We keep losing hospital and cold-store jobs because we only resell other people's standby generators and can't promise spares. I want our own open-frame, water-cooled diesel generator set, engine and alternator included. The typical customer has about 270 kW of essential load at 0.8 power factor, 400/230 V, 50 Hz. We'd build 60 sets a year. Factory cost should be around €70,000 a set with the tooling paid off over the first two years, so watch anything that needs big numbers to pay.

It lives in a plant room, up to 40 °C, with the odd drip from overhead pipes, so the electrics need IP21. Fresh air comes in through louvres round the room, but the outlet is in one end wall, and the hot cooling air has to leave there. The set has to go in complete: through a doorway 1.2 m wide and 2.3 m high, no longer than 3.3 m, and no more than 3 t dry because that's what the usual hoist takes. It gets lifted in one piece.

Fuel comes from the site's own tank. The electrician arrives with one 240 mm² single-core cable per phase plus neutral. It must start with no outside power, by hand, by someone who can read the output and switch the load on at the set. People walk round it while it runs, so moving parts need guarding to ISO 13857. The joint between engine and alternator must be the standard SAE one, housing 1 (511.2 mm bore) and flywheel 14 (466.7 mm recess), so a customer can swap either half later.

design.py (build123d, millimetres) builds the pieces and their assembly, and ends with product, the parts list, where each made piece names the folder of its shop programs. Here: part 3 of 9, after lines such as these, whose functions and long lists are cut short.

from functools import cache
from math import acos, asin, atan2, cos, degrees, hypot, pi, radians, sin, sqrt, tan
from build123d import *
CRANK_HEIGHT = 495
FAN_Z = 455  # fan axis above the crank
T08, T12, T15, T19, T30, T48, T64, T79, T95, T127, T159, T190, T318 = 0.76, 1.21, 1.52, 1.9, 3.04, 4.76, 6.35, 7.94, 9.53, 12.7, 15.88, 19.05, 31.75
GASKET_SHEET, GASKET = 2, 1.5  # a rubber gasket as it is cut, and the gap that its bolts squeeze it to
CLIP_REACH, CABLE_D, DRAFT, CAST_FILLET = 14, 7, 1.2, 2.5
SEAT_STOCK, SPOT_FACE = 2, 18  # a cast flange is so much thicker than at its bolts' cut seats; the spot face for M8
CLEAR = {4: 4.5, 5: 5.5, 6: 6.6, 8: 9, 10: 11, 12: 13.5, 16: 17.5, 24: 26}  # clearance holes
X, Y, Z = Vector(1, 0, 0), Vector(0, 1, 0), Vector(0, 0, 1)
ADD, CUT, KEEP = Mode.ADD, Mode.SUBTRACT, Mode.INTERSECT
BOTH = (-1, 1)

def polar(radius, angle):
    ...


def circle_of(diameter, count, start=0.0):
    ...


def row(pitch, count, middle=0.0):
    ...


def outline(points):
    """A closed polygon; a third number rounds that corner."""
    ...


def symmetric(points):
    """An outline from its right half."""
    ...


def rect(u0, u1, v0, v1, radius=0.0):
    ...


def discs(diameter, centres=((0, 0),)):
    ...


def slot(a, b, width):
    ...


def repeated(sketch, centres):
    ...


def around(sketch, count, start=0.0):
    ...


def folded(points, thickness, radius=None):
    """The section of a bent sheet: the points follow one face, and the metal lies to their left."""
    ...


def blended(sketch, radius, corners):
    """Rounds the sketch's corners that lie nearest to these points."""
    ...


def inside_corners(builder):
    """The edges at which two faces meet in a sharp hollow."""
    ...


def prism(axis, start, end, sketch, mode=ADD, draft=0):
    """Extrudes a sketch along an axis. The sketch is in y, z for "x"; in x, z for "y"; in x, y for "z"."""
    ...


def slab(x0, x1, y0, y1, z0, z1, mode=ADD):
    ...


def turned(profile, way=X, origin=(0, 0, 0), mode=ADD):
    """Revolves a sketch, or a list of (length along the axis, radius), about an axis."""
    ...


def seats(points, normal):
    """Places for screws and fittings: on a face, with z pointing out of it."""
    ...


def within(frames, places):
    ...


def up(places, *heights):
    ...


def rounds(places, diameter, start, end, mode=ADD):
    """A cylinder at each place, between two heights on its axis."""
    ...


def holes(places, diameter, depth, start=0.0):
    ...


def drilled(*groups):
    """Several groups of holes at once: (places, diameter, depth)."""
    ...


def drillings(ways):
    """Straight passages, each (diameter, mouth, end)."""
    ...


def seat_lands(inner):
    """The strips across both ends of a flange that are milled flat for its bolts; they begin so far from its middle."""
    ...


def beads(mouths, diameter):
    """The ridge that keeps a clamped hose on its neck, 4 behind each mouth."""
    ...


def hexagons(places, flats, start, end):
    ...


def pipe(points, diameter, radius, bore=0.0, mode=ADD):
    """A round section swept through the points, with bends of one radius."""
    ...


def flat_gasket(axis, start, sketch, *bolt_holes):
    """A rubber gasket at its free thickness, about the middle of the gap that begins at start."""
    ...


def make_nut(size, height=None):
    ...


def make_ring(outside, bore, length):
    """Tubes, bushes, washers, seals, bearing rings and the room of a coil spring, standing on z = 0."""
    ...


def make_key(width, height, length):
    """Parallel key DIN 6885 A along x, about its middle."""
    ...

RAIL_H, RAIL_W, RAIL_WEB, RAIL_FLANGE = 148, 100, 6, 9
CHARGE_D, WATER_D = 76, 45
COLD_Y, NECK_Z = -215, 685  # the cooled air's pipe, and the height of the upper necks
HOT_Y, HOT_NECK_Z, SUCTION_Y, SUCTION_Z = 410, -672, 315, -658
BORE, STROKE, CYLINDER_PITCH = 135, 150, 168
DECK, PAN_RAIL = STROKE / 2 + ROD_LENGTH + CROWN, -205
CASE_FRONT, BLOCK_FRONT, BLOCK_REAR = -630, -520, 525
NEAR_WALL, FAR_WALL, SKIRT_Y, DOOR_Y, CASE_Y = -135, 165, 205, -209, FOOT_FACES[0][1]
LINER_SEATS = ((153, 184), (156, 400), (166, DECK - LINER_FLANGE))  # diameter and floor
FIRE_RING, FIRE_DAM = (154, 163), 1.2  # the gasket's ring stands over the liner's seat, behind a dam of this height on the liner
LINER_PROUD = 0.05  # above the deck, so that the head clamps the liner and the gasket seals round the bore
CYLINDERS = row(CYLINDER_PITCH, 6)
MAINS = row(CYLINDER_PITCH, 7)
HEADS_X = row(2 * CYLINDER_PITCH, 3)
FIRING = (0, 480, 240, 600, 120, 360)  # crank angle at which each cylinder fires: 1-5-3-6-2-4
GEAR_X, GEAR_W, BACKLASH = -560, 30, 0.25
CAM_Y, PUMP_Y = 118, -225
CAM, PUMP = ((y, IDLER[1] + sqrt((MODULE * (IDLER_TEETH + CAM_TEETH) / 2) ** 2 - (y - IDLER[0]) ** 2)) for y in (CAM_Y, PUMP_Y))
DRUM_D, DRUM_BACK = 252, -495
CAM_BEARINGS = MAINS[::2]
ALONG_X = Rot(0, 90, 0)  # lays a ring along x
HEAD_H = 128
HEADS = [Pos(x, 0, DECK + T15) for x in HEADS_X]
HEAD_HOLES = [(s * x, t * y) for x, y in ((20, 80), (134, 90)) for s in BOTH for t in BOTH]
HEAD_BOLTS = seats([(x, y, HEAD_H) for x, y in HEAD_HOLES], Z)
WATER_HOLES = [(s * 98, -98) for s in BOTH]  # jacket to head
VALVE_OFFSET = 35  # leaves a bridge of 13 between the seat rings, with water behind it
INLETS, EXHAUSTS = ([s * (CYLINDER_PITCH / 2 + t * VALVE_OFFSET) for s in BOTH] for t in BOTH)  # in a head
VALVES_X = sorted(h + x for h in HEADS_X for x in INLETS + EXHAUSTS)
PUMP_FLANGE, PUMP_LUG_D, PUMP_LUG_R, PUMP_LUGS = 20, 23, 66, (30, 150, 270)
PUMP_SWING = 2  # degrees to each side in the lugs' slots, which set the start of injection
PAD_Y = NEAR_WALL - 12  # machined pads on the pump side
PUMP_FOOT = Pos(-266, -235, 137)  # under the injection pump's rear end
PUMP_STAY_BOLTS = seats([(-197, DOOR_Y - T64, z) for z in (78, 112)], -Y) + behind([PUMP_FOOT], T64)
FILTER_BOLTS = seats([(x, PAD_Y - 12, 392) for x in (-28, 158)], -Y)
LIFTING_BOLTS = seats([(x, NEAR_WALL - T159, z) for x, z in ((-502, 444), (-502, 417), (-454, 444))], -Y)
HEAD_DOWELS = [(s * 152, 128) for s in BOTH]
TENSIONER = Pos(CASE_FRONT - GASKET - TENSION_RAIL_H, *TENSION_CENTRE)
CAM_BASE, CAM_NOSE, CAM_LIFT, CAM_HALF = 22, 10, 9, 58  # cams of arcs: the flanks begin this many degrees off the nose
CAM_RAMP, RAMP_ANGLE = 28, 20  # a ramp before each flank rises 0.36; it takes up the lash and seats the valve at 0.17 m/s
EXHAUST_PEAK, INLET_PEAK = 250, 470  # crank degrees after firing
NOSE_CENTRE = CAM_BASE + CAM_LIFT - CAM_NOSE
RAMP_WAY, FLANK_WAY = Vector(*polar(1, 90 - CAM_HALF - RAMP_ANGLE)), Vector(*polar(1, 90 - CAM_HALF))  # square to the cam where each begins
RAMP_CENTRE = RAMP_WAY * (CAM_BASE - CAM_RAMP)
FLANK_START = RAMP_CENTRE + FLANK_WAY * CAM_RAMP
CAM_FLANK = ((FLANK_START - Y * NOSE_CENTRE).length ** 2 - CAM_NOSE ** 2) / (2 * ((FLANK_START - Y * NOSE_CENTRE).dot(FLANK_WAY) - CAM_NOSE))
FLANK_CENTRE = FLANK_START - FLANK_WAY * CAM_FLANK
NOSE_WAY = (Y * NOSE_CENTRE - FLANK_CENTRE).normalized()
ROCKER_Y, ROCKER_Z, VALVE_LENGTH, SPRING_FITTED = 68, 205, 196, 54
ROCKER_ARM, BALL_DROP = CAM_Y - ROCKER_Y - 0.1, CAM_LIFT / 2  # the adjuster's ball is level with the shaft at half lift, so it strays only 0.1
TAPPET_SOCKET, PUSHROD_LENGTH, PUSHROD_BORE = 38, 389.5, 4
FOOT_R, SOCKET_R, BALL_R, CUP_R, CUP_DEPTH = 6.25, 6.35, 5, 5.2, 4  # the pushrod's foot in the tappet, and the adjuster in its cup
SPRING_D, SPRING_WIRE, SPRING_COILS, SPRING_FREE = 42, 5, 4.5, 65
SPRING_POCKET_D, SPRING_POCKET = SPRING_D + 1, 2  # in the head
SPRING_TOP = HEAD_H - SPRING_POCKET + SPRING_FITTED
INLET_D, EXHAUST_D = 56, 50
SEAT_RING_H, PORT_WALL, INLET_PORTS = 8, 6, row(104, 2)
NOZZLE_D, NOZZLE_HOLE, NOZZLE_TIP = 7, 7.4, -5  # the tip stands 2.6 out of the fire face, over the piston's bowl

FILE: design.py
HEAD_NEAR, HEAD_FAR, HEAD_HALF = -125, 150, 167
COVER_H = 126
MANIFOLD_Z, EXHAUST_Y, EXHAUST_Z, WATER_PORT_Z = 536, 245, 523, 558


def tappet_lift(angle):
    """Lift of a flat tappet when the cam's nose is this many degrees off it."""
    way = Vector(*polar(1, 90 - abs((angle + 180) % 360 - 180)))
    for start, centre, radius in ((NOSE_WAY, Y * NOSE_CENTRE, CAM_NOSE), (FLANK_WAY, FLANK_CENTRE, CAM_FLANK), (RAMP_WAY, RAMP_CENTRE, CAM_RAMP)):
        if way.Y > start.Y:
            return centre.dot(way) + radius - CAM_BASE
    return 0.0


def rocked(lift):
    """The rocker's angle at this lift of its tappet."""
    return degrees(asin((lift - BALL_DROP) / hypot(ROCKER_ARM, BALL_DROP)) + atan2(BALL_DROP, ROCKER_ARM))


def valve_lift(lift):
    return round(ROCKER_Y * sin(radians(rocked(lift))), 2)


IS_INLET = [k % 4 in (1, 2) for k in range(12)]
LOBES = [-(FIRING[k // 2] + (INLET_PEAK if inlet else EXHAUST_PEAK)) / 2 for k, inlet in enumerate(IS_INLET)]
LIFTS = [tappet_lift(angle) for angle in LOBES]
OPENINGS = [valve_lift(lift) for lift in LIFTS]
SHUT, SEATING, ROCKING, OPEN = sorted(set(OPENINGS))
TAPPETS = [Pos(x, CAM_Y, CAM[1] + CAM_BASE + lift) for x, lift in zip(VALVES_X, LIFTS)]
ROCKERS = [Pos(x, ROCKER_Y, DECK + T15 + ROCKER_Z) * Rot(rocked(lift), 0, 0) for x, lift in zip(VALVES_X, LIFTS)]
VALVES = [Pos(x, 0, DECK + T15 + 1 - opening) for x, opening in zip(VALVES_X, OPENINGS)]
SPRING_SEATS = [Pos(x, 0, DECK + T15 + HEAD_H - SPRING_POCKET) for x in VALVES_X]
STANDS = [Pos(s * CYLINDER_PITCH / 2, 0, HEAD_H) for s in BOTH]
STAND_STUD, STAND_BOLT = seats([(0, 32, 30), (0, 104, 30)], Z)
INJECTOR_LEAN = 22
INJECTOR_SEAT, INJECTOR_BOSS = 33, 157  # along its axis; it stands on a copper washer, and its flange stays 3 clear of the boss
INJECTORS = [Pos(s * CYLINDER_PITCH / 2, -22, 2) * Rot(INJECTOR_LEAN, 0, 0) for s in BOTH]
INJECTOR_BOLTS = seats([(s * 26, 0, 174) for s in BOTH], Z)
INLET_BOLTS = seats([(s * 104, HEAD_NEAR - 12, z) for s in BOTH for z in (42, 100)], -Y)
EXHAUST_FLANGE = 16  # with its gasket
EXHAUST_BOLTS = seats([(s * CYLINDER_PITCH / 2 + t * 34, HEAD_FAR + EXHAUST_FLANGE, EXHAUST_Z - DECK - T15) for s in BOTH for t in BOTH], Y)
WATER_BOLTS = seats([(s * 28, HEAD_FAR + 10, WATER_PORT_Z - DECK - T15) for s in BOTH], Y)
WATER_PORT = seats([(0, HEAD_FAR, WATER_PORT_Z - DECK - T15)], Y)[0]
CLEANER_BOLTS = seats([(HEAD_HALF + T64, y, z) for y in (-55, 45) for z in (25, 60)], X)
VALVE_SEATS = [(Pos(x, 0, 0), d) for places, d in ((INLETS, INLET_D), (EXHAUSTS, EXHAUST_D)) for x in places]
HEAD_PLUGS = [Pos(0, y, HEAD_H) for y in (-18, 36)]  # of the jacket's core
PORT_Z = 67


def cam_lobe():
    start, nose = RAMP_WAY * CAM_BASE, FLANK_CENTRE + NOSE_WAY * CAM_FLANK
    flip = lambda p: (-p.X, p.Y)
    with BuildSketch() as lobe:
        with BuildLine():
            for a, b, radius in ((start, FLANK_START, CAM_RAMP), (FLANK_START, nose, CAM_FLANK)):
                RadiusArc(a, b, -radius)
                RadiusArc(flip(b), flip(a), -radius)
            ThreePointArc(nose, (0, CAM_BASE + CAM_LIFT), flip(nose))
            ThreePointArc(flip(start), (0, -CAM_BASE), start)
        make_face()
    return lobe.sketch


GEAR_KEY = Pos(GEAR_X + GEAR_W / 2, 0, 15)
GEAR_NUT = seats([(GEAR_X, 0, 0)], -X)[0]


GEAR_NOSE = [(GEAR_X - 26, 8.5), (GEAR_X - 24.5, 10), (GEAR_X - 1, 10), (GEAR_X - 1, 8), (GEAR_X + 2, 8), (GEAR_X + 2, 15.99), (GEAR_X + GEAR_W, 15.99), (GEAR_X + GEAR_W, 21)]
CAM_SHANK, CAM_JOURNAL, LOBE_HALF = 38, 63.94, 12
CAM_JOURNALS = [(BLOCK_FRONT + 0.1, CAM_BEARINGS[0] + 13), *((x - 13, x + 13) for x in CAM_BEARINGS[1:])]


def gear_nose(shoulder):
    """The threaded, keyed end of a shaft that carries a half-speed gear."""
    turned([(GEAR_NOSE[0][0], 0), *GEAR_NOSE, (shoulder, GEAR_NOSE[-1][1]), (shoulder, 0)])
    add(GEAR_KEY * make_key(10, 8, 25), mode=CUT)


def make_camshaft():
    with BuildPart() as shaft:
        gear_nose(BLOCK_FRONT + 1)
        prism("x", BLOCK_FRONT, MAINS[-1], discs(CAM_SHANK))
        for start, end in CAM_JOURNALS:
            prism("x", start, end, discs(CAM_JOURNAL))
        lobe = prism("x", -LOBE_HALF, LOBE_HALF, cam_lobe(), Mode.PRIVATE)
        add([Pos(x, 0, 0) * Rot(angle, 0, 0) * lobe for x, angle in zip(VALVES_X, LOBES)])
    return shaft.part


def make_cam_thrust_plate():
    with BuildPart() as plate:
        prism("x", -T95, 0, blended(slot((0, -50), (0, 50), 26) + discs(80), 6, [(s * 13, t * 38) for s in BOTH for t in BOTH])
              - discs(43) - discs(CLEAR[8], [(0, -50), (0, 50)]))
    return plate.part


TAPPET_WAIST = (23, 35)  # faces the oil gallery at every lift
TAPPET_DRILLING = (3, (18, 0, sum(TAPPET_WAIST) / 2), (0, 0, sum(TAPPET_WAIST) / 2))


def make_tappet():
    low, high = TAPPET_WAIST
    with BuildPart() as tappet:
        turned([(0, 0), (0, 17.5), (0.5, 17.97), (low, 17.97), (low, 16.5), (high, 16.5), (high, 17.97), (69.5, 17.97), (70, 17.5), (70, 14), (TAPPET_SOCKET + 10, 14),
                (TAPPET_SOCKET + 7, 7.25), (TAPPET_SOCKET + 6, 7.25), (TAPPET_SOCKET + 6, 1.5), (low + 4, 1.5), (low + 4, 0)], Z)
        with Locations((0, 0, TAPPET_SOCKET + SOCKET_R)):
            Sphere(SOCKET_R, mode=CUT)
        drillings([TAPPET_DRILLING])
    return tappet.part


def make_pushrod():  # a tube that carries oil to the rocker, with a ball foot and a cup
    rim = PUSHROD_LENGTH + CUP_DEPTH
    with BuildPart() as rod:
        turned([(FOOT_R, 0), (FOOT_R, FOOT_R), (10, FOOT_R), (13, 7), (rim, 7), (rim, 0)], Z)
        with Locations((0, 0, FOOT_R)):
            Sphere(FOOT_R, arc_size2=0, align=None)
        with Locations((0, 0, PUSHROD_LENGTH + CUP_R)):
            Sphere(CUP_R, mode=CUT)
        prism("z", 0, rim, discs(PUSHROD_BORE), CUT)
    return rod.part


ROCKER_OIL_HOLE, ADJUSTER_SEAT = Pos(0, 5, 19), Pos(0, ROCKER_ARM, 22)


ROCKER_HALF = 13.8  # of its hub's length
STAND_HALF, ROCKER_CLIP, ROCKER_SHAFT_HALF = VALVE_OFFSET - 14, VALVE_OFFSET + 14, VALVE_OFFSET + 19  # along the shaft


def make_rocker():
    _, arm, top = ADJUSTER_SEAT.position
    flank = outline([(-ROCKER_Y, 8), (-6, 19.5, 30), (arm - 14, top), (arm + 11, top, 2), (arm + 11, 8, 2), (arm - 20, 8, 8), (0, -18), (-ROCKER_Y, -2)])
    flank = blended(flank + discs(16, [(-ROCKER_Y, 0)]) + discs(38), 6.5, [(-61, -4), (-11, -15), (18.9, -1.6)])
    with BuildPart() as rocker:
        prism("x", -9, 9, flank)
        prism("x", -ROCKER_HALF, ROCKER_HALF, discs(38))
        prism("x", -ROCKER_HALF, ROCKER_HALF, discs(24), CUT)
        drilled(([ADJUSTER_SEAT], 10, 16), ([ROCKER_OIL_HOLE * Pos(0, 0, 3)], 4, 14))
    return rocker.part


def make_adjuster():
    with BuildPart() as screw:
        Sphere(BALL_R)
        prism("z", 0, 35, discs(10))
        add(Pos(0, 0, ADJUSTER_SEAT.position.Z + BALL_DROP) * make_nut(10, 5))
        slab(-5, 5, -0.8, 0.8, 32.5, 35, CUT)
        prism("z", -BALL_R, 35, discs(3), CUT)
    return screw.part


def make_rocker_stand():
    z = ROCKER_Z - HEAD_H
    with BuildPart() as stand:
        prism("x", -STAND_HALF, STAND_HALF, outline([(18, 0), (116, 0), (116, 30), (88, 30, 6.5), (88, z + 20, 19), (48, z + 20, 19), (48, 30, 6.5), (18, 30)]) - discs(24, [(ROCKER_Y, z)]))
        holes([STAND_STUD, STAND_BOLT], CLEAR[10], 30)
    return stand.part


def make_cover_stud():  # its collar clamps the rocker stand
    with BuildPart() as stud:
        prism("z", -45, 120, discs(10))
        add(make_nut(10))
    return stud.part


def make_rocker_shaft():
    clip, end = ROCKER_CLIP, ROCKER_SHAFT_HALF
    half = [(STAND_HALF, 12.03), (STAND_HALF, 11.98), (clip, 11.98), (clip, 11.45), (clip + 1.3, 11.45), (clip + 1.3, 11.98), (end - 1, 11.98), (end, 11), (end, 0)]
    with BuildPart() as shaft:
        turned([*half, *((-x, r) for x, r in reversed(half))])
    return shaft.part


@cache
def make_valve(diameter):
    r, groove = diameter / 2, SPRING_TOP + 1
    with BuildPart() as valve:
        turned([(0, 0), (0, r), (2, r), (5, r - 3), (12, 5.5, 12), (groove, 5.5), (groove, 5), (groove + 3, 5), (groove + 3, 5.5), (VALVE_LENGTH, 5.5), (VALVE_LENGTH, 0)], Z)
    return valve.part


def make_valve_spring(opening):  # 300 N shut and 650 N fully open
    return make_ring(SPRING_D, SPRING_D - 2 * SPRING_WIRE, SPRING_FITTED - opening)


def make_valve_seat(diameter):  # a ring with a face of 45 degrees, 0.08 tight in the head
    r = diameter / 2
    with BuildPart() as ring:
        turned([(0, r + 1), (2, r + 1), (6, r - 3), (SEAT_RING_H, r - 3), (SEAT_RING_H, r + 2.04), (0, r + 2.04)], Z)
    return ring.part


def make_spring_retainer():
    with BuildPart() as retainer:
        turned([(-6, 6.3), (-6, 15.5), (0, 15.5), (0, 21), (4, 21), (7, 12), (7, 8.3)], Z)
    return retainer.part


def make_valve_collet():  # one of two halves
    with BuildPart() as collet:
        turned([(-6, 5.5), (-6, 6.3), (7, 8.3), (7, 5.5), (5, 5.5), (5, 5), (2, 5), (2, 5.5)], Z)
        slab(-10, 10, -0.4, 10, -6, 7, CUT)
    return collet.part


def head_ports(wall=0):
    """The plan of the four ports, grown by a wall."""
    ports = Sketch()
    for s in BOTH:
        inlet, exhaust, mouth, middle = INLETS[s > 0], EXHAUSTS[s > 0], INLET_PORTS[s > 0], s * CYLINDER_PITCH / 2
        ways = [(inlet, 0), (mouth, -45), (mouth, HEAD_NEAR - 20)], [(exhaust, 0), (exhaust, 22), (middle, 72), (middle, HEAD_FAR + 20)]
        ports += [slot(a, b, 30 + 2 * wall) for way in ways for a, b in zip(way, way[1:])]
    return ports + valve_throats(wall)


def valve_throats(wall=0):
    return discs(INLET_D - 6 + 2 * wall, [(x, 0) for x in INLETS]) + discs(EXHAUST_D - 6 + 2 * wall, [(x, 0) for x in EXHAUSTS])


def head_outline():
    return rect(-HEAD_HALF, HEAD_HALF, HEAD_NEAR, HEAD_FAR, 10)


def head_casting():
    valves = [(x, 0) for x in INLETS + EXHAUSTS]
    with BuildPart() as jacket:
        prism("z", 14, 108, rect(-146, 146, -108, 100, 12) + rect(-34, 34, 60, 126, 10) - discs(29, HEAD_HOLES) - valve_throats(PORT_WALL))
        prism("z", PORT_Z - 30, PORT_Z + 30, head_ports(PORT_WALL), CUT)
        prism("z", PORT_Z + 30, 108, discs(32, valves), CUT)
        rounds(INJECTORS, NOZZLE_D + 2 * PORT_WALL, 0, INJECTOR_SEAT, CUT)  # water passes between the valves, and on both sides of the nozzle
        rounds(INJECTORS, 34, INJECTOR_SEAT - PORT_WALL, 150, CUT)
        rounds(within(STANDS, [STAND_STUD, STAND_BOLT]), 22, -62, 0, CUT)  # bosses keep the threads dry
        rounds(HEAD_PLUGS, 31, -22, 0)
        prism("z", 0, 50, discs(31, WATER_HOLES))
        rounds([WATER_PORT], 31, -56, 0)
        rounds(INLET_BOLTS, 18, -37, 0, CUT)
    with BuildPart() as head:
        prism("z", 0, HEAD_H, head_outline())
        prism("z", HEAD_H, 170, repeated(rect(-41, 41, -96, -57, 15), [(place.position.X, 0) for place in INJECTORS]))
        split(bisect_by=Plane(INJECTORS[0]).offset(INJECTOR_BOSS), keep=Keep.BOTTOM)
        add(jacket.part, mode=CUT)
        prism("z", PORT_Z - 23, PORT_Z + 23, head_ports(), CUT)
        for place, diameter in VALVE_SEATS:
            rounds([place], diameter - 6, 0, PORT_Z, CUT)
    return head.part


def make_cylinder_head():
    with BuildPart() as head:
        add(head_casting())
        rounds(HEAD_BOLTS, 34, 0, 50, CUT)  # room for the socket
        for place, diameter in VALVE_SEATS:
            rounds([place], diameter + 4, 0, SEAT_RING_H, CUT)
            rounds([place], 18, PORT_Z, HEAD_H, CUT)
            rounds([place], SPRING_POCKET_D, HEAD_H - SPRING_POCKET, HEAD_H, CUT)
        prism("z", 0, HEAD_H, discs(CLEAR[16], HEAD_HOLES) + discs(20, [(x, CAM_Y) for x in INLETS + EXHAUSTS]), CUT)
        prism("z", 0, 16, discs(12, HEAD_DOWELS), CUT)
        rounds(INJECTORS, NOZZLE_HOLE, -10, 40, CUT)
        rounds(INJECTORS, 21.5, INJECTOR_SEAT, 170, CUT)
        drilled((within(INJECTORS, INJECTOR_BOLTS), 8, 40), (within(STANDS, [STAND_STUD, STAND_BOLT]), 10, 51), (HEAD_PLUGS, 36, 11),
                (INLET_BOLTS, 8, 29), (EXHAUST_BOLTS, 10, 35), (WATER_BOLTS, 8, 29), (CLEANER_BOLTS, 10, 25))
    return head.part


def make_head_gasket():
    """As clamped: a steel fire ring on each liner's flange, and a rubber grommet in each water and pushrod hole."""
    bores, ways = [(s * CYLINDER_PITCH / 2, 0) for s in BOTH], WATER_HOLES + [(x, CAM_Y) for x in INLETS + EXHAUSTS]
    with BuildPart() as gasket:
        prism("z", -T15, 0, head_outline() - discs(FIRE_RING[0], bores) - discs(CLEAR[16], HEAD_HOLES) - discs(12.5, HEAD_DOWELS) - discs(20, ways))
        prism("z", -T15, LINER_PROUD - T15, discs(LINER_SEATS[2][0], bores), CUT)
        for diameter, centres in ((FIRE_RING[1], bores), (28, ways)):
            prism("z", -0.3, 0, discs(diameter + 1, centres) - discs(diameter, centres), CUT)
    return gasket.part


COVER_NUTS = [stand * STAND_STUD * Pos(0, 0, COVER_H + 12 - HEAD_H - STAND_STUD.position.Z) for stand in STANDS]


def rocker_hood(wall=0):
    """The rocker cover's outside, or the hollow that lies a wall further in."""
    with BuildPart() as hood:
        prism("z", 0, COVER_H - wall, rect(wall - 158, 158 - wall, wall - 48, 145 - wall), draft=DRAFT)
        prism("x", -160, 160, outline([(wall - 54, 61), (wall - 14, 132), (-60, 132)]), CUT)
        fillet(hood.edges().filter_by_position(Axis.Z, 1, COVER_H + 1), 13 - wall)
    return hood.part


def rocker_cover_casting():
    with BuildPart() as cover:
        add(rocker_hood())
        prism("z", 0, 9, rect(-162, 162, -52, 149, 16), draft=3)
        prism("z", COVER_H, COVER_H + 12, discs(26, [tuple(nut.position)[:2] for nut in COVER_NUTS]), draft=5)
        ledges = cover.faces().filter_by(Plane.XY).filter_by(lambda face: face.normal_at().Z > 0)
        fillet([edge for ledge in ledges for wire in ledge.inner_wires() for edge in wire.edges()], 2.5)
        add(rocker_hood(6), mode=CUT)
    return cover.part


def make_rocker_cover():
    with BuildPart() as cover:
        add(rocker_cover_casting())
        holes(COVER_NUTS, CLEAR[10], 20)
    return cover.part


def make_rocker_cover_gasket():
    return flat_gasket("z", 0, rect(-162, 162, -52, 149, 16) - rect(-152, 152, -42, 139, 7))

def make_engine_lifting_plate():
    """For the engine alone; the whole set is lifted by the skid's lugs."""
    with BuildPart() as plate:
        prism("y", -T159, 0, outline([(-502, 394, 14), (-432, 440, 12), (-432, 470, 6), (-484, 476, 10), (-484, 650, 18), (-528, 650, 18), (-528, 476, 10), (-562, 470, 6)])
              - discs(24, [(-506, 626)]))
        holes(within([Pos(0, -NEAR_WALL, 0)], LIFTING_BOLTS), CLEAR[10], T159)
    return plate.part


# ---------------------------------------------------------------- fuel
PUMP_PLACE = Pos(DRUM_BACK, *PUMP)
PUMP_OUTLETS, PUMP_TOP = row(32, 6, 134), 208
LINE_Y, LINE_TOP, UNION_Z, UNION_DEPTH = -152, 622, 600, 8  # injection pipes, and the unions on the injectors
LINE_RISERS = [x + 80 for x in CYLINDERS[:5]] + [CYLINDERS[5] - 66]
LINE_LEVELS = row(-8, 6, 462)
LEAK_OFF = [place for s in BOTH for place in seats([(s * 12, 0, 232)], X * s)]  # the tee on an injector
OVERFLOW, GOVERNOR_LEAD = Pos(72, -50, 134), seats([(316, 0, -8)], -Z)[0]
PUMP_OIL_INLET = Pos(62, -51, 12) * Rot(0, 55, 0) * Pos(0, 0, 20)  # the nipple of the banjo on the pump's cam box
TANK_PORTS = seats([(104, -67, -14)], -X) + seats([(72, 56, 114)], Y)  # M14 x 1.5, for the supply from the site's tank and the return to it
INJECTION_TUBE, FUEL_TUBE = (6, 2, 16), (10, 1, 30)
NIPPLE_D, NIPPLE_H, NIPPLE_TIP = 9, 5, 5  # upset on both ends of an injection pipe once its nuts are on
NIPPLE_CONE = [(0, NIPPLE_TIP / 2), ((NIPPLE_D - NIPPLE_TIP) / 2 / tan(radians(30)), NIPPLE_D / 2)]  # the sealing cone of 60 degrees, ISO 2974
LINE_NUTS = [nut for x, cylinder in zip(PUMP_OUTLETS, CYLINDERS) for nut in (PUMP_PLACE * Pos(x, 0, PUMP_TOP), Pos(cylinder, LINE_Y, UNION_Z))]
FILTER = Pos(90, -266, 355)  # underside of the filter's head
FEED_PIPE = [(-378, -292, 200), (-378, -292, 250), (-315, -292, 320), (-315, -292, 405), (-255, -292, 448), (-4, -292, 458), (-4, -292, 392)]
SUPPLY_PIPE = [(-293, -274, 335), (-293, -274, 400), (-240, -274, 446), (22, -274, 460), (22, -274, 392)]


def line_studs(unions):
    """Studs M12 x 1.5, each with the cone seat for an injection pipe's nipple."""
    rounds(unions, 12, -20, 2 - UNION_DEPTH)
    seat = turned([(-8, 0), (-8, 1), ((1 - NIPPLE_TIP / 2) / tan(radians(30)), 1), NIPPLE_CONE[1], (NIPPLE_CONE[1][0], 0)], Z, mode=Mode.PRIVATE)
    add([place * seat for place in up(unions, -UNION_DEPTH)], mode=CUT)


def make_injection_pump():
    """Six-element inline pump with its feed pump, primer and electric governor; the flange's face is at x = 0."""
    outlets = seats([(x, 0, PUMP_TOP) for x in PUMP_OUTLETS], Z)
    unions = seats([Vector(way[0]) + Z * UNION_DEPTH - PUMP_PLACE.position for way in (FEED_PIPE, SUPPLY_PIPE)], Z)
    with BuildPart() as pump:
        prism("x", 36, 238, symmetric([(44, -52, 22), (44, 30, 10), (36, 40), (36, 84), (42, 90), (42, 132, 6)]))
        turned([(-20, 0), (-20, 34.95), (0, 34.95), (0, 64), (PUMP_FLANGE, 64), (PUMP_FLANGE, 48), (36, 42), (36, 0)])
        prism("x", 0, PUMP_FLANGE, discs(PUMP_LUG_D, [polar(PUMP_LUG_R, a) for a in PUMP_LUGS]))
        prism("z", 30, 88, discs(22, [(x, -30) for x in PUMP_OUTLETS]))
        prism("z", 132, 142, repeated(slot((0, -24), (0, 24), 26), [(x, 0) for x in PUMP_OUTLETS]))
        hexagons(seats([(x, s * 26, 142) for x in PUMP_OUTLETS for s in BOTH], Z), 13, 0, 10)
        rounds(outlets, 16, -66, -20)
        hexagons(outlets, 22, -46, -24)
        line_studs(outlets)
        prism("x", 238, 362, rect(-52, 48, -8, 128, 12))  # governor
        prism("y", 20, 46, outline([(336, 126), (358, 126), (358, 176), (404, 176, 4), (404, 196, 4), (352, 196), (352, 208, 3), (330, 208, 3), (336, 176)]))  # stop lever
        hexagons(seats([(340, 20, 198), (392, 20, 186)], -Y), 13, 0, 8)
        hexagons(seats([(x, -24, 128) for x in (262, 292)], Z), 17, 0, 12)
        prism("y", -76, -52, rect(266, 372, 6, 76, 6))  # its actuator's cover
        prism("y", -82, -44, rect(128, 216, -36, 4, 12))  # feed pump
        prism("x", 104, 130, discs(24, [(-67, -14)]))
        turned([(0, 0), (0, 8), (30, 8), (30, 11), (84, 11), (84, 14), (98, 14, 3), (98, 0)], Z, (192, -66, 0))  # primer
        hexagons(seats([(172, -82, -16)], -Y), 32, 0, 12)
        hexagons(seats([(62, -44, 12), (72, -42, 114), (226, -44, 14)], -Y), 22, 0, 14)
        prism("y", -62, -42, discs(26, [(202, 116)]))
        prism("y", -44, -42, rect(104, 160, 108, 126, 2))
        hexagons(unions, 17, -22, 0)
        hexagons(TANK_PORTS[1:], 22, -15, 0)
        rounds([OVERFLOW, PUMP_OIL_INLET], 5, -12, 0)
        rounds([PUMP_PLACE.inverse() * PUMP_FOOT], 17, 0, 28)
        prism("x", -20, 30, discs(42.1), CUT)
        for a in PUMP_LUGS:
            prism("x", 0, PUMP_FLANGE, slot(polar(PUMP_LUG_R, a - PUMP_SWING), polar(PUMP_LUG_R, a + PUMP_SWING), CLEAR[10]), CUT)
        drilled((unions, 10, UNION_DEPTH), (TANK_PORTS, 14, 12), (within([PUMP_PLACE.inverse()], PUMP_STAY_BOLTS[2:]), 8, 29))
    return pump.part


def make_pump_stay():
    """Carries the injection pump's rear end on the crankcase."""
    front, rear, (x, y, top) = -290, -178, PUMP_FOOT.position
    with BuildPart() as stay:
        prism("x", front, rear, folded([(DOOR_Y, 64), (DOOR_Y, top), (-252, top)], T64, T64))
        prism("y", DOOR_Y - T64, DOOR_Y, rect(front, rear, 60, 120) - outline([(front, 120), (front, 104, 6), (-222, 104, 16), (-213, 64, 8), (rear, 64, 8), (rear, 120)]), CUT)
        prism("z", top - T64, top, rect(front, rear, -260, -226) - outline([(front, -226), (front, -252, 8), (-240, -252, 20), (rear, -238, 6), (rear, -226)]), CUT)
        holes(PUMP_STAY_BOLTS[:2], CLEAR[8], T64)
        prism("z", top - T64, top, slot((x, y - 2), (x, y + 2), CLEAR[8]), CUT)  # follows the pump as it is timed
    return stay.part


def make_oil_nipple():
    with BuildPart() as nipple:
        turned([(-9, 0), (-9, 5), (0, 5), (0, 2.5), (16, 2.5), (16, 0)], Z)
        hexagons([Pos()], 14, 0, 6)
        prism("z", -9, 16, discs(3), CUT)
    return nipple.part


def make_injection_pump_shaft():
    with BuildPart() as shaft:
        gear_nose(DRUM_BACK + 29.9)
    return shaft.part


def make_injector():
    """About the nozzle's axis; its spray holes are drilled to make up for the lean. The side inlet ends in an upright union."""
    union = (HEADS[1] * INJECTORS[1]).inverse() * Pos(CYLINDER_PITCH / 2, LINE_Y, UNION_Z)
    knee, inlet = (union * Pos(0, 19, -4)).position, Vector(0, -6, 184)
    with BuildPart() as injector:
        turned([(NOZZLE_TIP, 0), (NOZZLE_TIP + 2, NOZZLE_D / 2), (35, NOZZLE_D / 2), (35, 10.5), (190, 10.5), (190, 12), (226, 12, 3), (226, 6), (238, 6), (238, 0)], Z)
        prism("z", INJECTOR_SEAT, 35, discs(19))  # its copper washer
        prism("z", 160, 174, slot((-26, 0), (26, 0), 22) + discs(32))
        hexagons([Pos()], 24, 192, 204)
        hexagons([Pos()], 13, 238, 243)
        rounds(LEAK_OFF, 5, -12, 0)
        rounds(seats([knee], inlet - knee), 12, 0, (inlet - knee).length)
        add(union * prism("x", -7, 7, outline([(-7, -20), (-7, -31, 4), (25, -31, 6), (25, 3, 3), (13, 3, 4), (13, -20)]), Mode.PRIVATE))
        line_studs([union])
        holes(INJECTOR_BOLTS, CLEAR[8], 14)
    return injector.part


def injection_way(k):
    x, riser, z = DRUM_BACK + PUMP_OUTLETS[k], LINE_RISERS[k], LINE_LEVELS[k]
    return [(x, PUMP_Y, PUMP[1] + PUMP_TOP - UNION_DEPTH), (x, PUMP_Y, z), (x, LINE_Y, z), (riser, LINE_Y, z), (riser, LINE_Y, LINE_TOP),
            (CYLINDERS[k], LINE_Y, LINE_TOP), (CYLINDERS[k], LINE_Y, UNION_Z - UNION_DEPTH)]


def make_injection_pipe(k):
    diameter, wall, radius = INJECTION_TUBE
    way, bore = injection_way(k), diameter - 2 * wall
    with BuildPart() as tube:
        pipe([Vector(way[0]) + Z * NIPPLE_H, *way[1:-1], Vector(way[-1]) + Z * NIPPLE_H], diameter, radius, bore)
        for end in (way[0], way[-1]):
            turned([(0, bore / 2), *NIPPLE_CONE, (NIPPLE_H, NIPPLE_D / 2), (NIPPLE_H, bore / 2)], Z, end)
    return tube.part


def make_line_nut():
    """Bears on the back of the pipe's nipple."""
    with BuildPart() as nut:
        hexagons([Pos()], 17, -17, 0)
        prism("z", -17, NIPPLE_H - UNION_DEPTH, discs(12), CUT)
        holes([Pos()], INJECTION_TUBE[0] + 0.4, UNION_DEPTH)
    return nut.part


def make_leak_off_cap():
    with BuildPart() as cap:
        turned([(-5, 2.4), (-5, 4), (2, 4, 1), (2, 0), (0, 0), (0, 2.4)], Z)
    return cap.part


def make_pipe_clamp(count):
    """Holds injection pipes together against shaking; the lowest pipe is on its x axis."""
    with BuildPart() as clamp:
        prism("x", -10, 10, rect(-7, 7, -9, 8 * count + 1, 3) - discs(6, [(0, 8 * k) for k in range(count)]))
        slab(-10, 10, -2.6, 2.6, -9, 8 * count - 8, CUT)
    return clamp.part


def make_fuel_filter_head():
    unions = seats([Vector(way[-1]) + Z * UNION_DEPTH - FILTER.position for way in (FEED_PIPE, SUPPLY_PIPE)], Z)
    wall = PAD_Y - FILTER.position.Y
    with BuildPart() as head:
        prism("z", 0, 12, discs(110))
        prism("z", 12, 52, rect(-44, 26, -30, wall - 4, 8))
        prism("y", wall - 12, wall, rect(-134, 84, 17, 57, 12))
        prism("z", 14, 34, rect(-108, -30, -40, 6, 10))
        prism("x", 20, 74, discs(14, [(-18, 27)]))  # spare port
        hexagons(seats([(26, -18, 27)], X), 21, 0, 14)
        hexagons(seats([(x, -30, 40) for x in (-28, 6)], -Y), 14, 0, 7)
        hexagons(unions, 17, -12, 0)
        prism("z", -14, 0, discs(24))
        drilled((unions, 10, UNION_DEPTH), (within([FILTER.inverse()], FILTER_BOLTS), CLEAR[8], 12))
    return head.part


def make_canister(diameter, length, spigot=False):
    """One that carries a water bowl has a rolled seam and a narrower foot above its spigot."""
    r = diameter / 2
    foot = [(34 - length, r), (33 - length, r + 1.5), (27 - length, r + 1.5), (24 - length, r - 3), (-length, r - 3, 6)] if spigot else [(-length, r, 8)]
    with BuildPart() as canister:
        turned([(-18, 0), (-18, 12), (0, 12), (0, r + 1), (-7, r + 1), (-7, r), *foot, (-length, 0)], Z)
        if spigot:
            prism("z", -length - 10, -length, discs(60))
    return canister.part


def make_water_bowl():
    with BuildPart() as bowl:
        turned([(0, 30), (0, 41), (-40, 38, 10), (-40, 9), (-50, 9), (-50, 0), (-34, 0), (-34, 30)], Z)
        prism("z", -30, -8, around(rect(36, 43, -2, 2), 12))
    return bowl.part


# ---------------------------------------------------------------- air and exhaust
TURBO = Pos(13, 260, 792)
TURBO_FOOT, COMPRESSOR_X = -142, 125
TURBO_BOLTS = seats([(s * 52, -10 + t * 28, TURBO_FOOT - 14) for s in BOTH for t in BOTH], -Z)
OUTLET_HOLES = circle_of(124, 4, 45)
OUTLET_BOLTS = seats([(-84 - T95, y, z) for y, z in OUTLET_HOLES], -X)
SHIELD_R, SHIELD_ANGLES = 118, (20, 55)
SHIELD_BOLTS = [Rot(a - 90, 0, 0) * Pos(0, 0, SHIELD_R + T12) for a in SHIELD_ANGLES]
TURBO_OIL_IN, TURBO_OIL_OUT = seats([(70, 86, -62), (70, 50, -92)], -Z)  # M14 and M22 on the bearing housing, where a spanner reaches
EXHAUST_D_PIPE, INTAKE_D, BIG_BEND = 96, 102, 100
SILENCER = TURBO * Pos(-248, 0, 104)
SILENCER_D, SILENCER_H = 232, 595
OUTLET_SPAN, BAFFLES_Z = (90, SILENCER_H + 90), (200, 400)  # the outlet tube begins 4 above the inlet, and is free to grow toward it
RISER_X, ELBOW_R, ELBOW_TAIL = -673, 85, 45
ELBOW_REACH = ELBOW_R + ELBOW_TAIL
TOP_RUN, STUB_X = FAN_Z + NECK_Z, -880
MANIFOLD_MOUTH = -500
HOT_RISER_X, HOT_DROP_X, LOW_RUN = -612, TURBO.position.X + COMPRESSOR_X, FAN_Z + HOT_NECK_Z
DELIVERY = Rot(195, 0, 0) * Pos(COMPRESSOR_X, -80, 0)  # the compressor's outlet
DELIVERY_WAY = Plane(DELIVERY).z_dir
DELIVERY_REACH = (HOT_Y - (TURBO * DELIVERY).position.Y) / DELIVERY_WAY.Y
HOT_RUN = (TURBO * DELIVERY * Pos(0, 0, DELIVERY_REACH)).position.Z
CHARGE_STUB_L = RISER_X - ELBOW_REACH - STUB_X
CHARGE_RISER_L = TOP_RUN - MANIFOLD_Z - 2 * ELBOW_REACH
HOT_CHARGE_STUB_L = HOT_RISER_X - ELBOW_REACH - STUB_X
HOT_CHARGE_RISER_L = HOT_RUN - LOW_RUN - 2 * ELBOW_REACH
HOT_CHARGE_PIPE_L = HOT_DROP_X - HOT_RISER_X - 2 * ELBOW_REACH
CLEANER = Pos(735, 0, 761)
CLEANER_R, CLEANER_FACE, CLEANER_JOINT, CLEANER_BACK = 156, -400, -296, 150
CLEANER_LID_R = CLEANER_R + 0.6 + T12  # the lid slips over the rolled shell
STACK_Y, STACK_D, STACK_TOP = 62, 108, 300
RAIN_NECK, RAIN_NECK_H = CLEANER * Pos(0, STACK_Y, STACK_TOP - 30) * Rot(0, 0, -35), 128
RAIN_BOLT = seats([(STACK_D / 2 + 18, -8, 1)], -Y)
BRACKET_Z = 552


def corner(point, a, b):
    """Places an elbow at a corner of a pipe run, with its two ends pointing along a and b."""
    return Location(Plane(point, x_dir=a, z_dir=a.cross(b)))


CHARGE_ELBOWS = [corner((RISER_X, COLD_Y, TOP_RUN), -X, -Z), corner((HOT_RISER_X, HOT_Y, LOW_RUN), -X, Z),
                 corner((HOT_RISER_X, HOT_Y, HOT_RUN), X, -Z)]
BEADED_ELBOWS = [corner((RISER_X, COLD_Y, MANIFOLD_Z), X, Z), corner((HOT_DROP_X, HOT_Y, HOT_RUN), -DELIVERY_WAY, -X)]


def elbow(diameter, wall, radius, reach_x, reach_y):
    pipe([(reach_x, 0, 0), (0, 0, 0), (0, reach_y, 0)], diameter, radius, diameter - 2 * wall)


RISER_CLAMP, STAY_Y, U_BOLT_R = Pos(HOT_RISER_X, HOT_Y, -70), CHARGE_D / 2 + 8, CHARGE_D / 2 + 4
STAY_FOOT = RAIL_H - CRANK_HEIGHT - RISER_CLAMP.position.Z
U_BOLT_NUTS = seats([(s * U_BOLT_R, STAY_Y + T48, 0) for s in BOTH], Y)
STAY_BOLTS = seats([(s * 32, STAY_Y + T48, STAY_FOOT + 30) for s in BOTH], Y)


def make_riser_stay():
    """Carries the hot charge pipe on the skid, so that its hoses bear no weight."""
    with BuildPart() as stay:
        prism("y", STAY_Y, STAY_Y + T48, rect(-56, 56, STAY_FOOT + 10, 18, 8))
        holes(U_BOLT_NUTS + STAY_BOLTS, CLEAR[8], T48)
    return stay.part


def make_stay_cleat():
    with BuildPart() as cleat:
        prism("y", STAY_Y - T79, STAY_Y, symmetric([(56, STAY_FOOT), (56, STAY_FOOT + 50, 8)]))
        holes(STAY_BOLTS, 8, T48 + T79)
    return cleat.part


def make_u_bolt():
    with BuildPart() as bolt:
        with BuildLine() as path:
            Line((-U_BOLT_R, STAY_Y + 16), (-U_BOLT_R, 0))
            ThreePointArc((-U_BOLT_R, 0), (0, -U_BOLT_R), (U_BOLT_R, 0))
            Line((U_BOLT_R, 0), (U_BOLT_R, STAY_Y + 16))
        sweep(Plane((-U_BOLT_R, STAY_Y + 16, 0), z_dir=Y) * discs(8).face(), path.wire())
    return bolt.part


def make_pipe_saddle():
    with BuildPart() as saddle:
        prism("z", -10, 10, rect(-52, 52, 20, STAY_Y) - discs(CHARGE_D))
        holes(U_BOLT_NUTS, CLEAR[8], 40)
    return saddle.part


def make_charge_elbow(beaded=False):
    """A wrinkle-bent stainless elbow; where a hose goes onto the end along x, that end has a bead."""
    with BuildPart() as bend:
        elbow(CHARGE_D, 1.5, ELBOW_R, ELBOW_REACH, ELBOW_REACH)
        r = CHARGE_D / 2
        wrinkle = turned([(-3, r - 1), (-1, r + 3), (1, r + 3), (3, r - 1)], X, (0, -ELBOW_R, 0), Mode.PRIVATE)
        add([Pos(ELBOW_R, ELBOW_R, 0) * Rot(0, 0, -a) * wrinkle for a in row(9, 10, 45)])
        if beaded:
            beads(seats([(ELBOW_REACH, 0, 0)], X), CHARGE_D)
    return bend.part


def make_charge_tube(length):
    return make_ring(CHARGE_D, CHARGE_D - 3, length)


def make_charge_stub(length):
    """Its bead keeps the hose on against 680 N of boost."""
    r = CHARGE_D / 2
    with BuildPart() as stub:  # the bead is turned, not rolled
        turned([(0, r - 1.5), (0, r), (4, r + 1.5), (6, r + 1.5), (10, r), (length, r), (length, r - 1.5)], Z)
    return stub.part


INLET_LAND, EXHAUST_LAND, TURBINE_LAND = 94, 22, 41  # from the middle of a flange to the milled seats of its bolts


def inlet_flanges():
    """Of one head, in its x and z."""
    return repeated(rect(-44, 44, -36, 44, 8), [(s * 72, PORT_Z) for s in BOTH])


def inlet_manifold_casting():
    heads, face = [(h, DECK + T15) for h in HEADS_X], HEAD_NEAR - GASKET
    ports = [(h + x, z + PORT_Z) for h, z in heads for x in INLET_PORTS]
    with BuildPart() as manifold:
        turned([(MANIFOLD_MOUTH, 0), (MANIFOLD_MOUTH, 38), (-458, 38), (-452, 44), (456, 43.5, 26), (456, 0)], origin=(0, COLD_Y, MANIFOLD_Z))
        prism("y", COLD_Y, face, repeated(rect(-21, 21, -28, 29, 8), ports))
        prism("y", HEAD_NEAR - 12 - SEAT_STOCK, face, repeated(inlet_flanges(), heads))
        fillet(inside_corners(manifold), CAST_FILLET)
        beads(seats([(MANIFOLD_MOUTH + 1, COLD_Y, MANIFOLD_Z)], -X), CHARGE_D)
        turned([(MANIFOLD_MOUTH, 0), (MANIFOLD_MOUTH, 31), (-456, 31), (-450, 37), (449, 36.5, 19), (449, 0)], origin=(0, COLD_Y, MANIFOLD_Z), mode=CUT)
        prism("y", COLD_Y, face, repeated(rect(-14, 14, -21, 22, 4), ports), CUT)
    return manifold.part


def make_inlet_manifold():
    seat = INLET_BOLTS[0].position.Y
    with BuildPart() as manifold:
        add(inlet_manifold_casting())
        prism("y", seat - 2 * SEAT_STOCK, seat, repeated(seat_lands(INLET_LAND), [(x, MANIFOLD_Z) for x in HEADS_X]), CUT)
        holes(within(HEADS, INLET_BOLTS), CLEAR[8], 12)
    return manifold.part


def make_inlet_gasket():  # for both ports of a head
    ports = repeated(rect(-15, 15, -23, 23, 4), [(x, PORT_Z) for x in INLET_PORTS])
    return flat_gasket("y", HEAD_NEAR - GASKET, inlet_flanges() + rect(-40, 40, PORT_Z - 10, PORT_Z + 10) - ports, (INLET_BOLTS, CLEAR[8]))


def turbine_flange():
    return rect(-66, 66, -52, 32, 12) - rect(-31, 31, -35, 11, 6)


HOT_GROWTH = 0.005  # of the manifold against the heads; its outer bolts sit in slots
EXHAUST_HOLES = [bolt for bolt in within(HEADS, EXHAUST_BOLTS) if abs(bolt.position.X) < CYLINDER_PITCH / 2]
EXHAUST_SLOTS = [(bolt.position.X, round(HOT_GROWTH * bolt.position.X, 1)) for bolt in within(HEADS, EXHAUST_BOLTS) if abs(bolt.position.X) > CYLINDER_PITCH / 2]


def port_flange():
    return rect(-45.5, 45.5, -32, 32, 16)


def exhaust_manifold_casting():
    ports, face = [(x, EXHAUST_Z) for x in CYLINDERS], HEAD_FAR + T08
    x, y, top = (TURBO * Pos(0, 0, TURBO_FOOT)).position
    with BuildPart() as manifold:
        turned([(-456, 0), (-456, 37.5, 14), (456, 38, 14), (456, 0)], origin=(0, EXHAUST_Y, EXHAUST_Z))
        prism("y", face, EXHAUST_Y, repeated(rect(-20, 20, -29, 29, 9), ports))
        prism("y", face, HEAD_FAR + EXHAUST_FLANGE + SEAT_STOCK, repeated(port_flange(), ports))
        prism("z", EXHAUST_Z, top - 14, Pos(x, y) * rect(-38, 38, -42, 18, 12))
        prism("z", top - 14 - SEAT_STOCK, top - T08, Pos(x, y) * turbine_flange())
        fillet(inside_corners(manifold), CAST_FILLET)
        turned([(-449, 0), (-449, 30.5, 7), (449, 31, 7), (449, 0)], origin=(0, EXHAUST_Y, EXHAUST_Z), mode=CUT)
        prism("y", face, EXHAUST_Y, repeated(rect(-13, 13, -22, 22, 4), ports), CUT)
        prism("z", EXHAUST_Z, top, Pos(x, y) * rect(-31, 31, -35, 11, 6), CUT)
    return manifold.part


def make_exhaust_manifold():
    seat, (x, y, under) = HEAD_FAR + EXHAUST_FLANGE, TURBO.position + Z * TURBO_BOLTS[0].position.Z
    with BuildPart() as manifold:
        add(exhaust_manifold_casting())
        prism("y", seat, seat + 2 * SEAT_STOCK, repeated(seat_lands(EXHAUST_LAND), [(port, EXHAUST_Z) for port in CYLINDERS]), CUT)
        prism("z", under - 2 * SEAT_STOCK, under, Pos(x, y) * seat_lands(TURBINE_LAND), CUT)
        drilled((EXHAUST_HOLES, CLEAR[10], EXHAUST_FLANGE), (within([TURBO], TURBO_BOLTS), CLEAR[10], 14))
        prism("y", HEAD_FAR, HEAD_FAR + EXHAUST_FLANGE, Sketch([slot((x, EXHAUST_Z), (x - growth, EXHAUST_Z), CLEAR[10]).face() for x, growth in EXHAUST_SLOTS]), CUT)
    return manifold.part


def make_exhaust_gasket():
    z = EXHAUST_BOLTS[0].position.Z
    ports = [(s * CYLINDER_PITCH / 2, z) for s in BOTH]
    with BuildPart() as gasket:
        prism("y", HEAD_FAR, HEAD_FAR + T08, repeated(port_flange(), ports) + rect(-50, 50, z - 14, z + 6) - repeated(rect(-15, 15, -23, 23, 4), ports))
        holes(EXHAUST_BOLTS, CLEAR[10], EXHAUST_FLANGE)
    return gasket.part


def make_turbine_gasket():
    """As clamped, with its bead round the port pressed nearly flat."""
    with BuildPart() as gasket:
        prism("z", TURBO_FOOT - T08, TURBO_FOOT, turbine_flange())
        prism("z", TURBO_FOOT - 0.2, TURBO_FOOT, rect(-38, 38, -42, 18, 13) - rect(-35, 35, -39, 15, 10), CUT)
        holes(TURBO_BOLTS, CLEAR[10], 14)
    return gasket.part


def make_outlet_gasket():
    with BuildPart() as gasket:
        prism("x", 0, T08, discs(148) - discs(90) - discs(CLEAR[8], OUTLET_HOLES))
    return gasket.part


def make_turbocharger():
    mouth, feed, drain = DELIVERY_REACH - ELBOW_REACH - 6, TURBO_OIL_IN.position, TURBO_OIL_OUT.position
    with BuildPart() as turbo:
        turned([(T08 - 84, 0), (T08 - 84, 74), (-70, 74), (-70, 54), (-52, 54), (-52, 108, 36), (48, 108, 36), (48, 62), (62, 62), (62, 42), (80, 42), (80, 84), (92, 84),
                (92, 96, 10), (168, 96, 42), (168, 51), (226, 51), (226, 0)])
        prism("z", TURBO_FOOT, -60, rect(-38, 38, -42, 18, 12))
        prism("z", TURBO_FOOT, TURBO_FOOT + 16, rect(-62, 62, -52, 32, 10))
        turned([(0, 0), (0, 30), (80, 30), (88, CHARGE_D / 2), (mouth, CHARGE_D / 2), (mouth, 0)], DELIVERY_WAY, DELIVERY.position)
        beads(up([DELIVERY], mouth), CHARGE_D)
        rounds(SHIELD_BOLTS, 18, -24, -T12 - 0.36)
        prism("x", 61, 81, slot((0, 0), (feed.Y, 0), 24) + slot((0, -30), (drain.Y, -68), 26))
        rounds([TURBO_OIL_IN], 23, feed.Z, 0)
        rounds([TURBO_OIL_OUT], 33, -26, 0)
        turned([(-84, 0), (-84, 44), (-30, 44), (-30, 98, 26), (36, 98, 26), (36, 7.05), (104, 7.05), (104, 86, 20), (150, 86, 24), (150, 46), (226, 46), (226, 0)], mode=CUT)
        prism("z", TURBO_FOOT, -70, rect(-28, 31, -35, 11, 6), CUT)
        rounds([DELIVERY], 46, 12, mouth, CUT)
        drilled((TURBO_BOLTS, 10, 30), (OUTLET_BOLTS, 8, 24), (SHIELD_BOLTS, 6, 14), ([TURBO_OIL_IN], 14, 15), ([TURBO_OIL_OUT], 22, 15))
        x = feed.X
        drillings([(5, feed, (x, feed.Y, 4)), (4, (x, feed.Y, 0), (x, 0, 0))])
        drillings([(15, drain, (x, drain.Y, -68)), (13, (x, drain.Y, -68), (x, 0, -30)), (14, (x, 0, -38), (x, 0, -3))])
    return turbo.part


def make_turbocharger_rotor():
    with BuildPart() as rotor:
        turned([(-24, 0), (-24, 10), (20, 14), (32, 42), (35.8, 42), (35.8, 7), (104.2, 7), (104.2, 44), (108, 44), (122, 14), (160, 9), (160, 0)])
        for start, end, count in ((-20, 33, 11), (107, 154, 7)):
            prism("x", start, end, around(rect(5, 41, -0.8, 0.8), count))
    return rotor.part


def make_heat_shield():
    with BuildPart() as shield:
        prism("x", -66, 42, discs(2 * (SHIELD_R + T12)) - discs(2 * SHIELD_R) - outline([(0, 0), polar(400, -35), polar(400, 215)]))
        vents = [Rot(a, 0, 0) * Pos(x + 4 * (-1) ** k, 0, SHIELD_R + 3) for k, a in enumerate(row(6, 24, 46)) for x in row(16, 5, -7)]
        drilled((vents, 8, 6), (SHIELD_BOLTS, CLEAR[6], 4))
    return shield.part


def make_exhaust_flange():
    with BuildPart() as flange:
        prism("x", -T95, 0, discs(148) - discs(EXHAUST_D_PIPE + 0.2) - discs(CLEAR[8], OUTLET_HOLES))
    return flange.part


def make_exhaust_elbow():
    with BuildPart() as bend:
        elbow(EXHAUST_D_PIPE, 2, BIG_BEND, TURBO.position.X - SILENCER.position.X - 86, 190)
    return bend.part


def make_silencer_shell():
    return make_ring(SILENCER_D, SILENCER_D - 2 * T15, SILENCER_H)


def make_silencer_end():
    return make_ring(SILENCER_D + 6, EXHAUST_D_PIPE + 0.2, T30)


def make_silencer_outlet():
    """The gas runs straight through it, and the pulses breathe into the chambers."""
    rows = [z for z in row(25, 17, 337.5) if all(abs(z - baffle) > 15 for baffle in BAFFLES_Z)]
    with BuildPart() as tube:
        prism("z", *OUTLET_SPAN, discs(EXHAUST_D_PIPE) - discs(EXHAUST_D_PIPE - 2 * T19))
        drilled(([Rot(0, 0, a) * hole for a in row(30, 12) for hole in seats([(EXHAUST_D_PIPE / 2, 0, z) for z in rows], X)], 12, 4))
    return tube.part


def make_silencer_baffle():
    """Parts the room round the outlet tube into chambers of nearly equal length."""
    return make_ring(SILENCER_D - 2 * T15, EXHAUST_D_PIPE + 0.6, T15)


def make_intake_elbow():
    with BuildPart() as bend:
        elbow(INTAKE_D, 1.5, BIG_BEND, 120, TURBO.position.Y - CLEANER_BACK)
    return bend.part


def make_intake_pipe():
    return make_ring(INTAKE_D, INTAKE_D - 3, 368)


SPIGOT_D, ELEMENT_BORE = 184, 183.8  # the element's soft end cap seals on the spigot


def make_element_spigot():
    return make_ring(SPIGOT_D, SPIGOT_D - 2 * T15, 24)


def make_cleaner_stack():
    """Rolled from sheet; its foot follows the inside of the shell, so that it leaves the whole gap round the element open."""
    with BuildPart() as stack:
        prism("z", 0, STACK_TOP, discs(STACK_D) - discs(STACK_D - 2 * T12))
        prism("y", -STACK_D, STACK_D, discs(2 * (CLEANER_R - 2)), CUT)
    return stack.part


def make_cleaner_shell():
    with BuildPart() as shell:
        prism("y", CLEANER_JOINT - 14, CLEANER_BACK, discs(2 * CLEANER_R) - discs(2 * (CLEANER_R - T12)))
        prism("z", 0, STACK_TOP, discs(STACK_D, [(0, STACK_Y)]), CUT)
    return shell.part


def make_cleaner_back():
    with BuildPart() as back:
        prism("y", 0, T15, discs(2 * CLEANER_R) - discs(INTAKE_D + 0.2, [(0, TURBO.position.Z - CLEANER.position.Z)]))
    return back.part


def make_cleaner_lid():
    """Spun, with a sunk ring round a raised, dimpled middle; its face is at z = 0 and its skirt points to +z."""
    r = CLEANER_LID_R
    with BuildPart() as lid:
        turned(folded([(CLEANER_JOINT + 12 - CLEANER_FACE, r), (0, r), (0, 116), (9, 102), (9, 44), (2, 32), (2, 19), (5.5, 9), (5.5, 0)], T12, 8), Z)
    return lid.part


def make_cleaner_clamp():
    """The lid's band, drawn shut below by a screw with a loop handle."""
    r = CLEANER_LID_R
    with BuildPart() as clamp:
        turned([(-12, r), (-12, r + 2), (-6, r + 11), (10, r + 11), (18, r + 1), (18, CLEANER_R), (12, CLEANER_R), (12, r)], Y)
        prism("y", -9, 9, repeated(rect(-5, 5, -r - 30, -r - 4), [(-16, 0), (16, 0)]))
        prism("x", -36, 92, discs(8, [(0, -r - 21)]))
        with Locations(Location((108, 0, -r - 21), (90, 0, 0))):
            Torus(17, 3.5)
    return clamp.part


def make_air_element():
    with BuildPart() as element:
        turned([(CLEANER_FACE + 9 + T12, 0), (CLEANER_FACE + 9 + T12, 130), (CLEANER_BACK, 130), (CLEANER_BACK, ELEMENT_BORE / 2),
                (CLEANER_FACE + 20, ELEMENT_BORE / 2), (CLEANER_FACE + 20, 0)], Y)
        prism("y", CLEANER_FACE + 40, CLEANER_BACK - 20, around(rect(88, 135, -2, 2), 24), CUT)  # the paper's pores
    return element.part


RAIN_HOLES = [Rot(0, 0, 22.5 * (n + k / 2)) * Pos(STACK_D / 2 + 14, 0, z) * ALONG_X for k, z in enumerate(row(21, 3, 92)) for n in range(16)]


def rain_neck_shell():
    r = STACK_D / 2 + 0.2
    with BuildPart() as neck:
        turned(folded([(0, r), (32, r), (54, r + 11), (RAIN_NECK_H, r + 11)], T12, 8), Z)
    return neck.part


def make_rain_neck():
    with BuildPart() as neck:
        add(rain_neck_shell())
        holes(RAIN_HOLES, 17, 6)
        prism("x", 0, STACK_D, slot((0, -4), (0, 26), 4), CUT)
    return neck.part


def make_rain_clamp():
    """A stepped band that grips both the stack and the neck's skirt."""
    r = STACK_D / 2 + 0.2 + T12
    with BuildPart() as clamp:
        prism("z", -14, 16, discs(2 * r + 4) + rect(0, r + 28, -8, 8) - discs(STACK_D) - rect(0, r + 28, -6, 6))
        prism("z", 0, 16, discs(2 * r), CUT)
        holes(RAIN_BOLT, CLEAR[8], 16)
    return clamp.part


def make_rain_cap():
    with BuildPart() as cap:
        turned(folded([(-50, 158), (0, 72), (0, 0)], T12, 12), Z)
    return cap.part


def make_cleaner_bracket():
    face = HEADS_X[2] + HEAD_HALF
    with BuildPart() as bracket:
        prism("y", -105, 65, folded([(750, BRACKET_Z), (face, BRACKET_Z), (face, DECK + 8)], T64))
        holes(within(HEADS[2:], CLEANER_BOLTS), CLEAR[10], T64)
    return bracket.part


def make_cleaner_saddle():
    floor = BRACKET_Z - CLEANER.position.Z
    with BuildPart() as saddle:
        prism("y", -T30 / 2, T30 / 2, outline([(-125, floor), (10, floor), (62, -130), (-125, -80)]) - discs(2 * CLEANER_R))
    return saddle.part


# ---------------------------------------------------------------- belts, coolant and oil units
GROOVES = row(19, 3, -724)  # B section: two fan belts, then the one for water pump and charger
PULLEY_FRONT, PULLEY_BACK = -756, -690
CRANK_SHEAVE, FAN_SHEAVE, PUMP_SHEAVE, CHARGER_SHEAVE, TENSION_SHEAVE = 200, 180, 124, 90, 112  # pitch diameters
CHARGER = Pos(BLOCK_FRONT - T95, 250, 424)
TENSION_TRAVEL, CHARGER_TRAVEL = (-35, 30), 14  # along y, and to each side along z: enough to lift the belts off and to take up their stretch
TENSION_SPINDLE = within([TENSIONER], seats([(-T127, 0, 0)], -X))
TENSION_FRONT, TENSION_BACK = GROOVES[0] - 12, GROOVES[1] + 12  # the faces of the tension pulley
CHARGER_STUD = seats([(-20, 76, 0)], X)[0]  # the wire leaves rearward
CHARGER_BOLTS = seats([(T95, y, z) for y, z in circle_of(96, 3)], X)
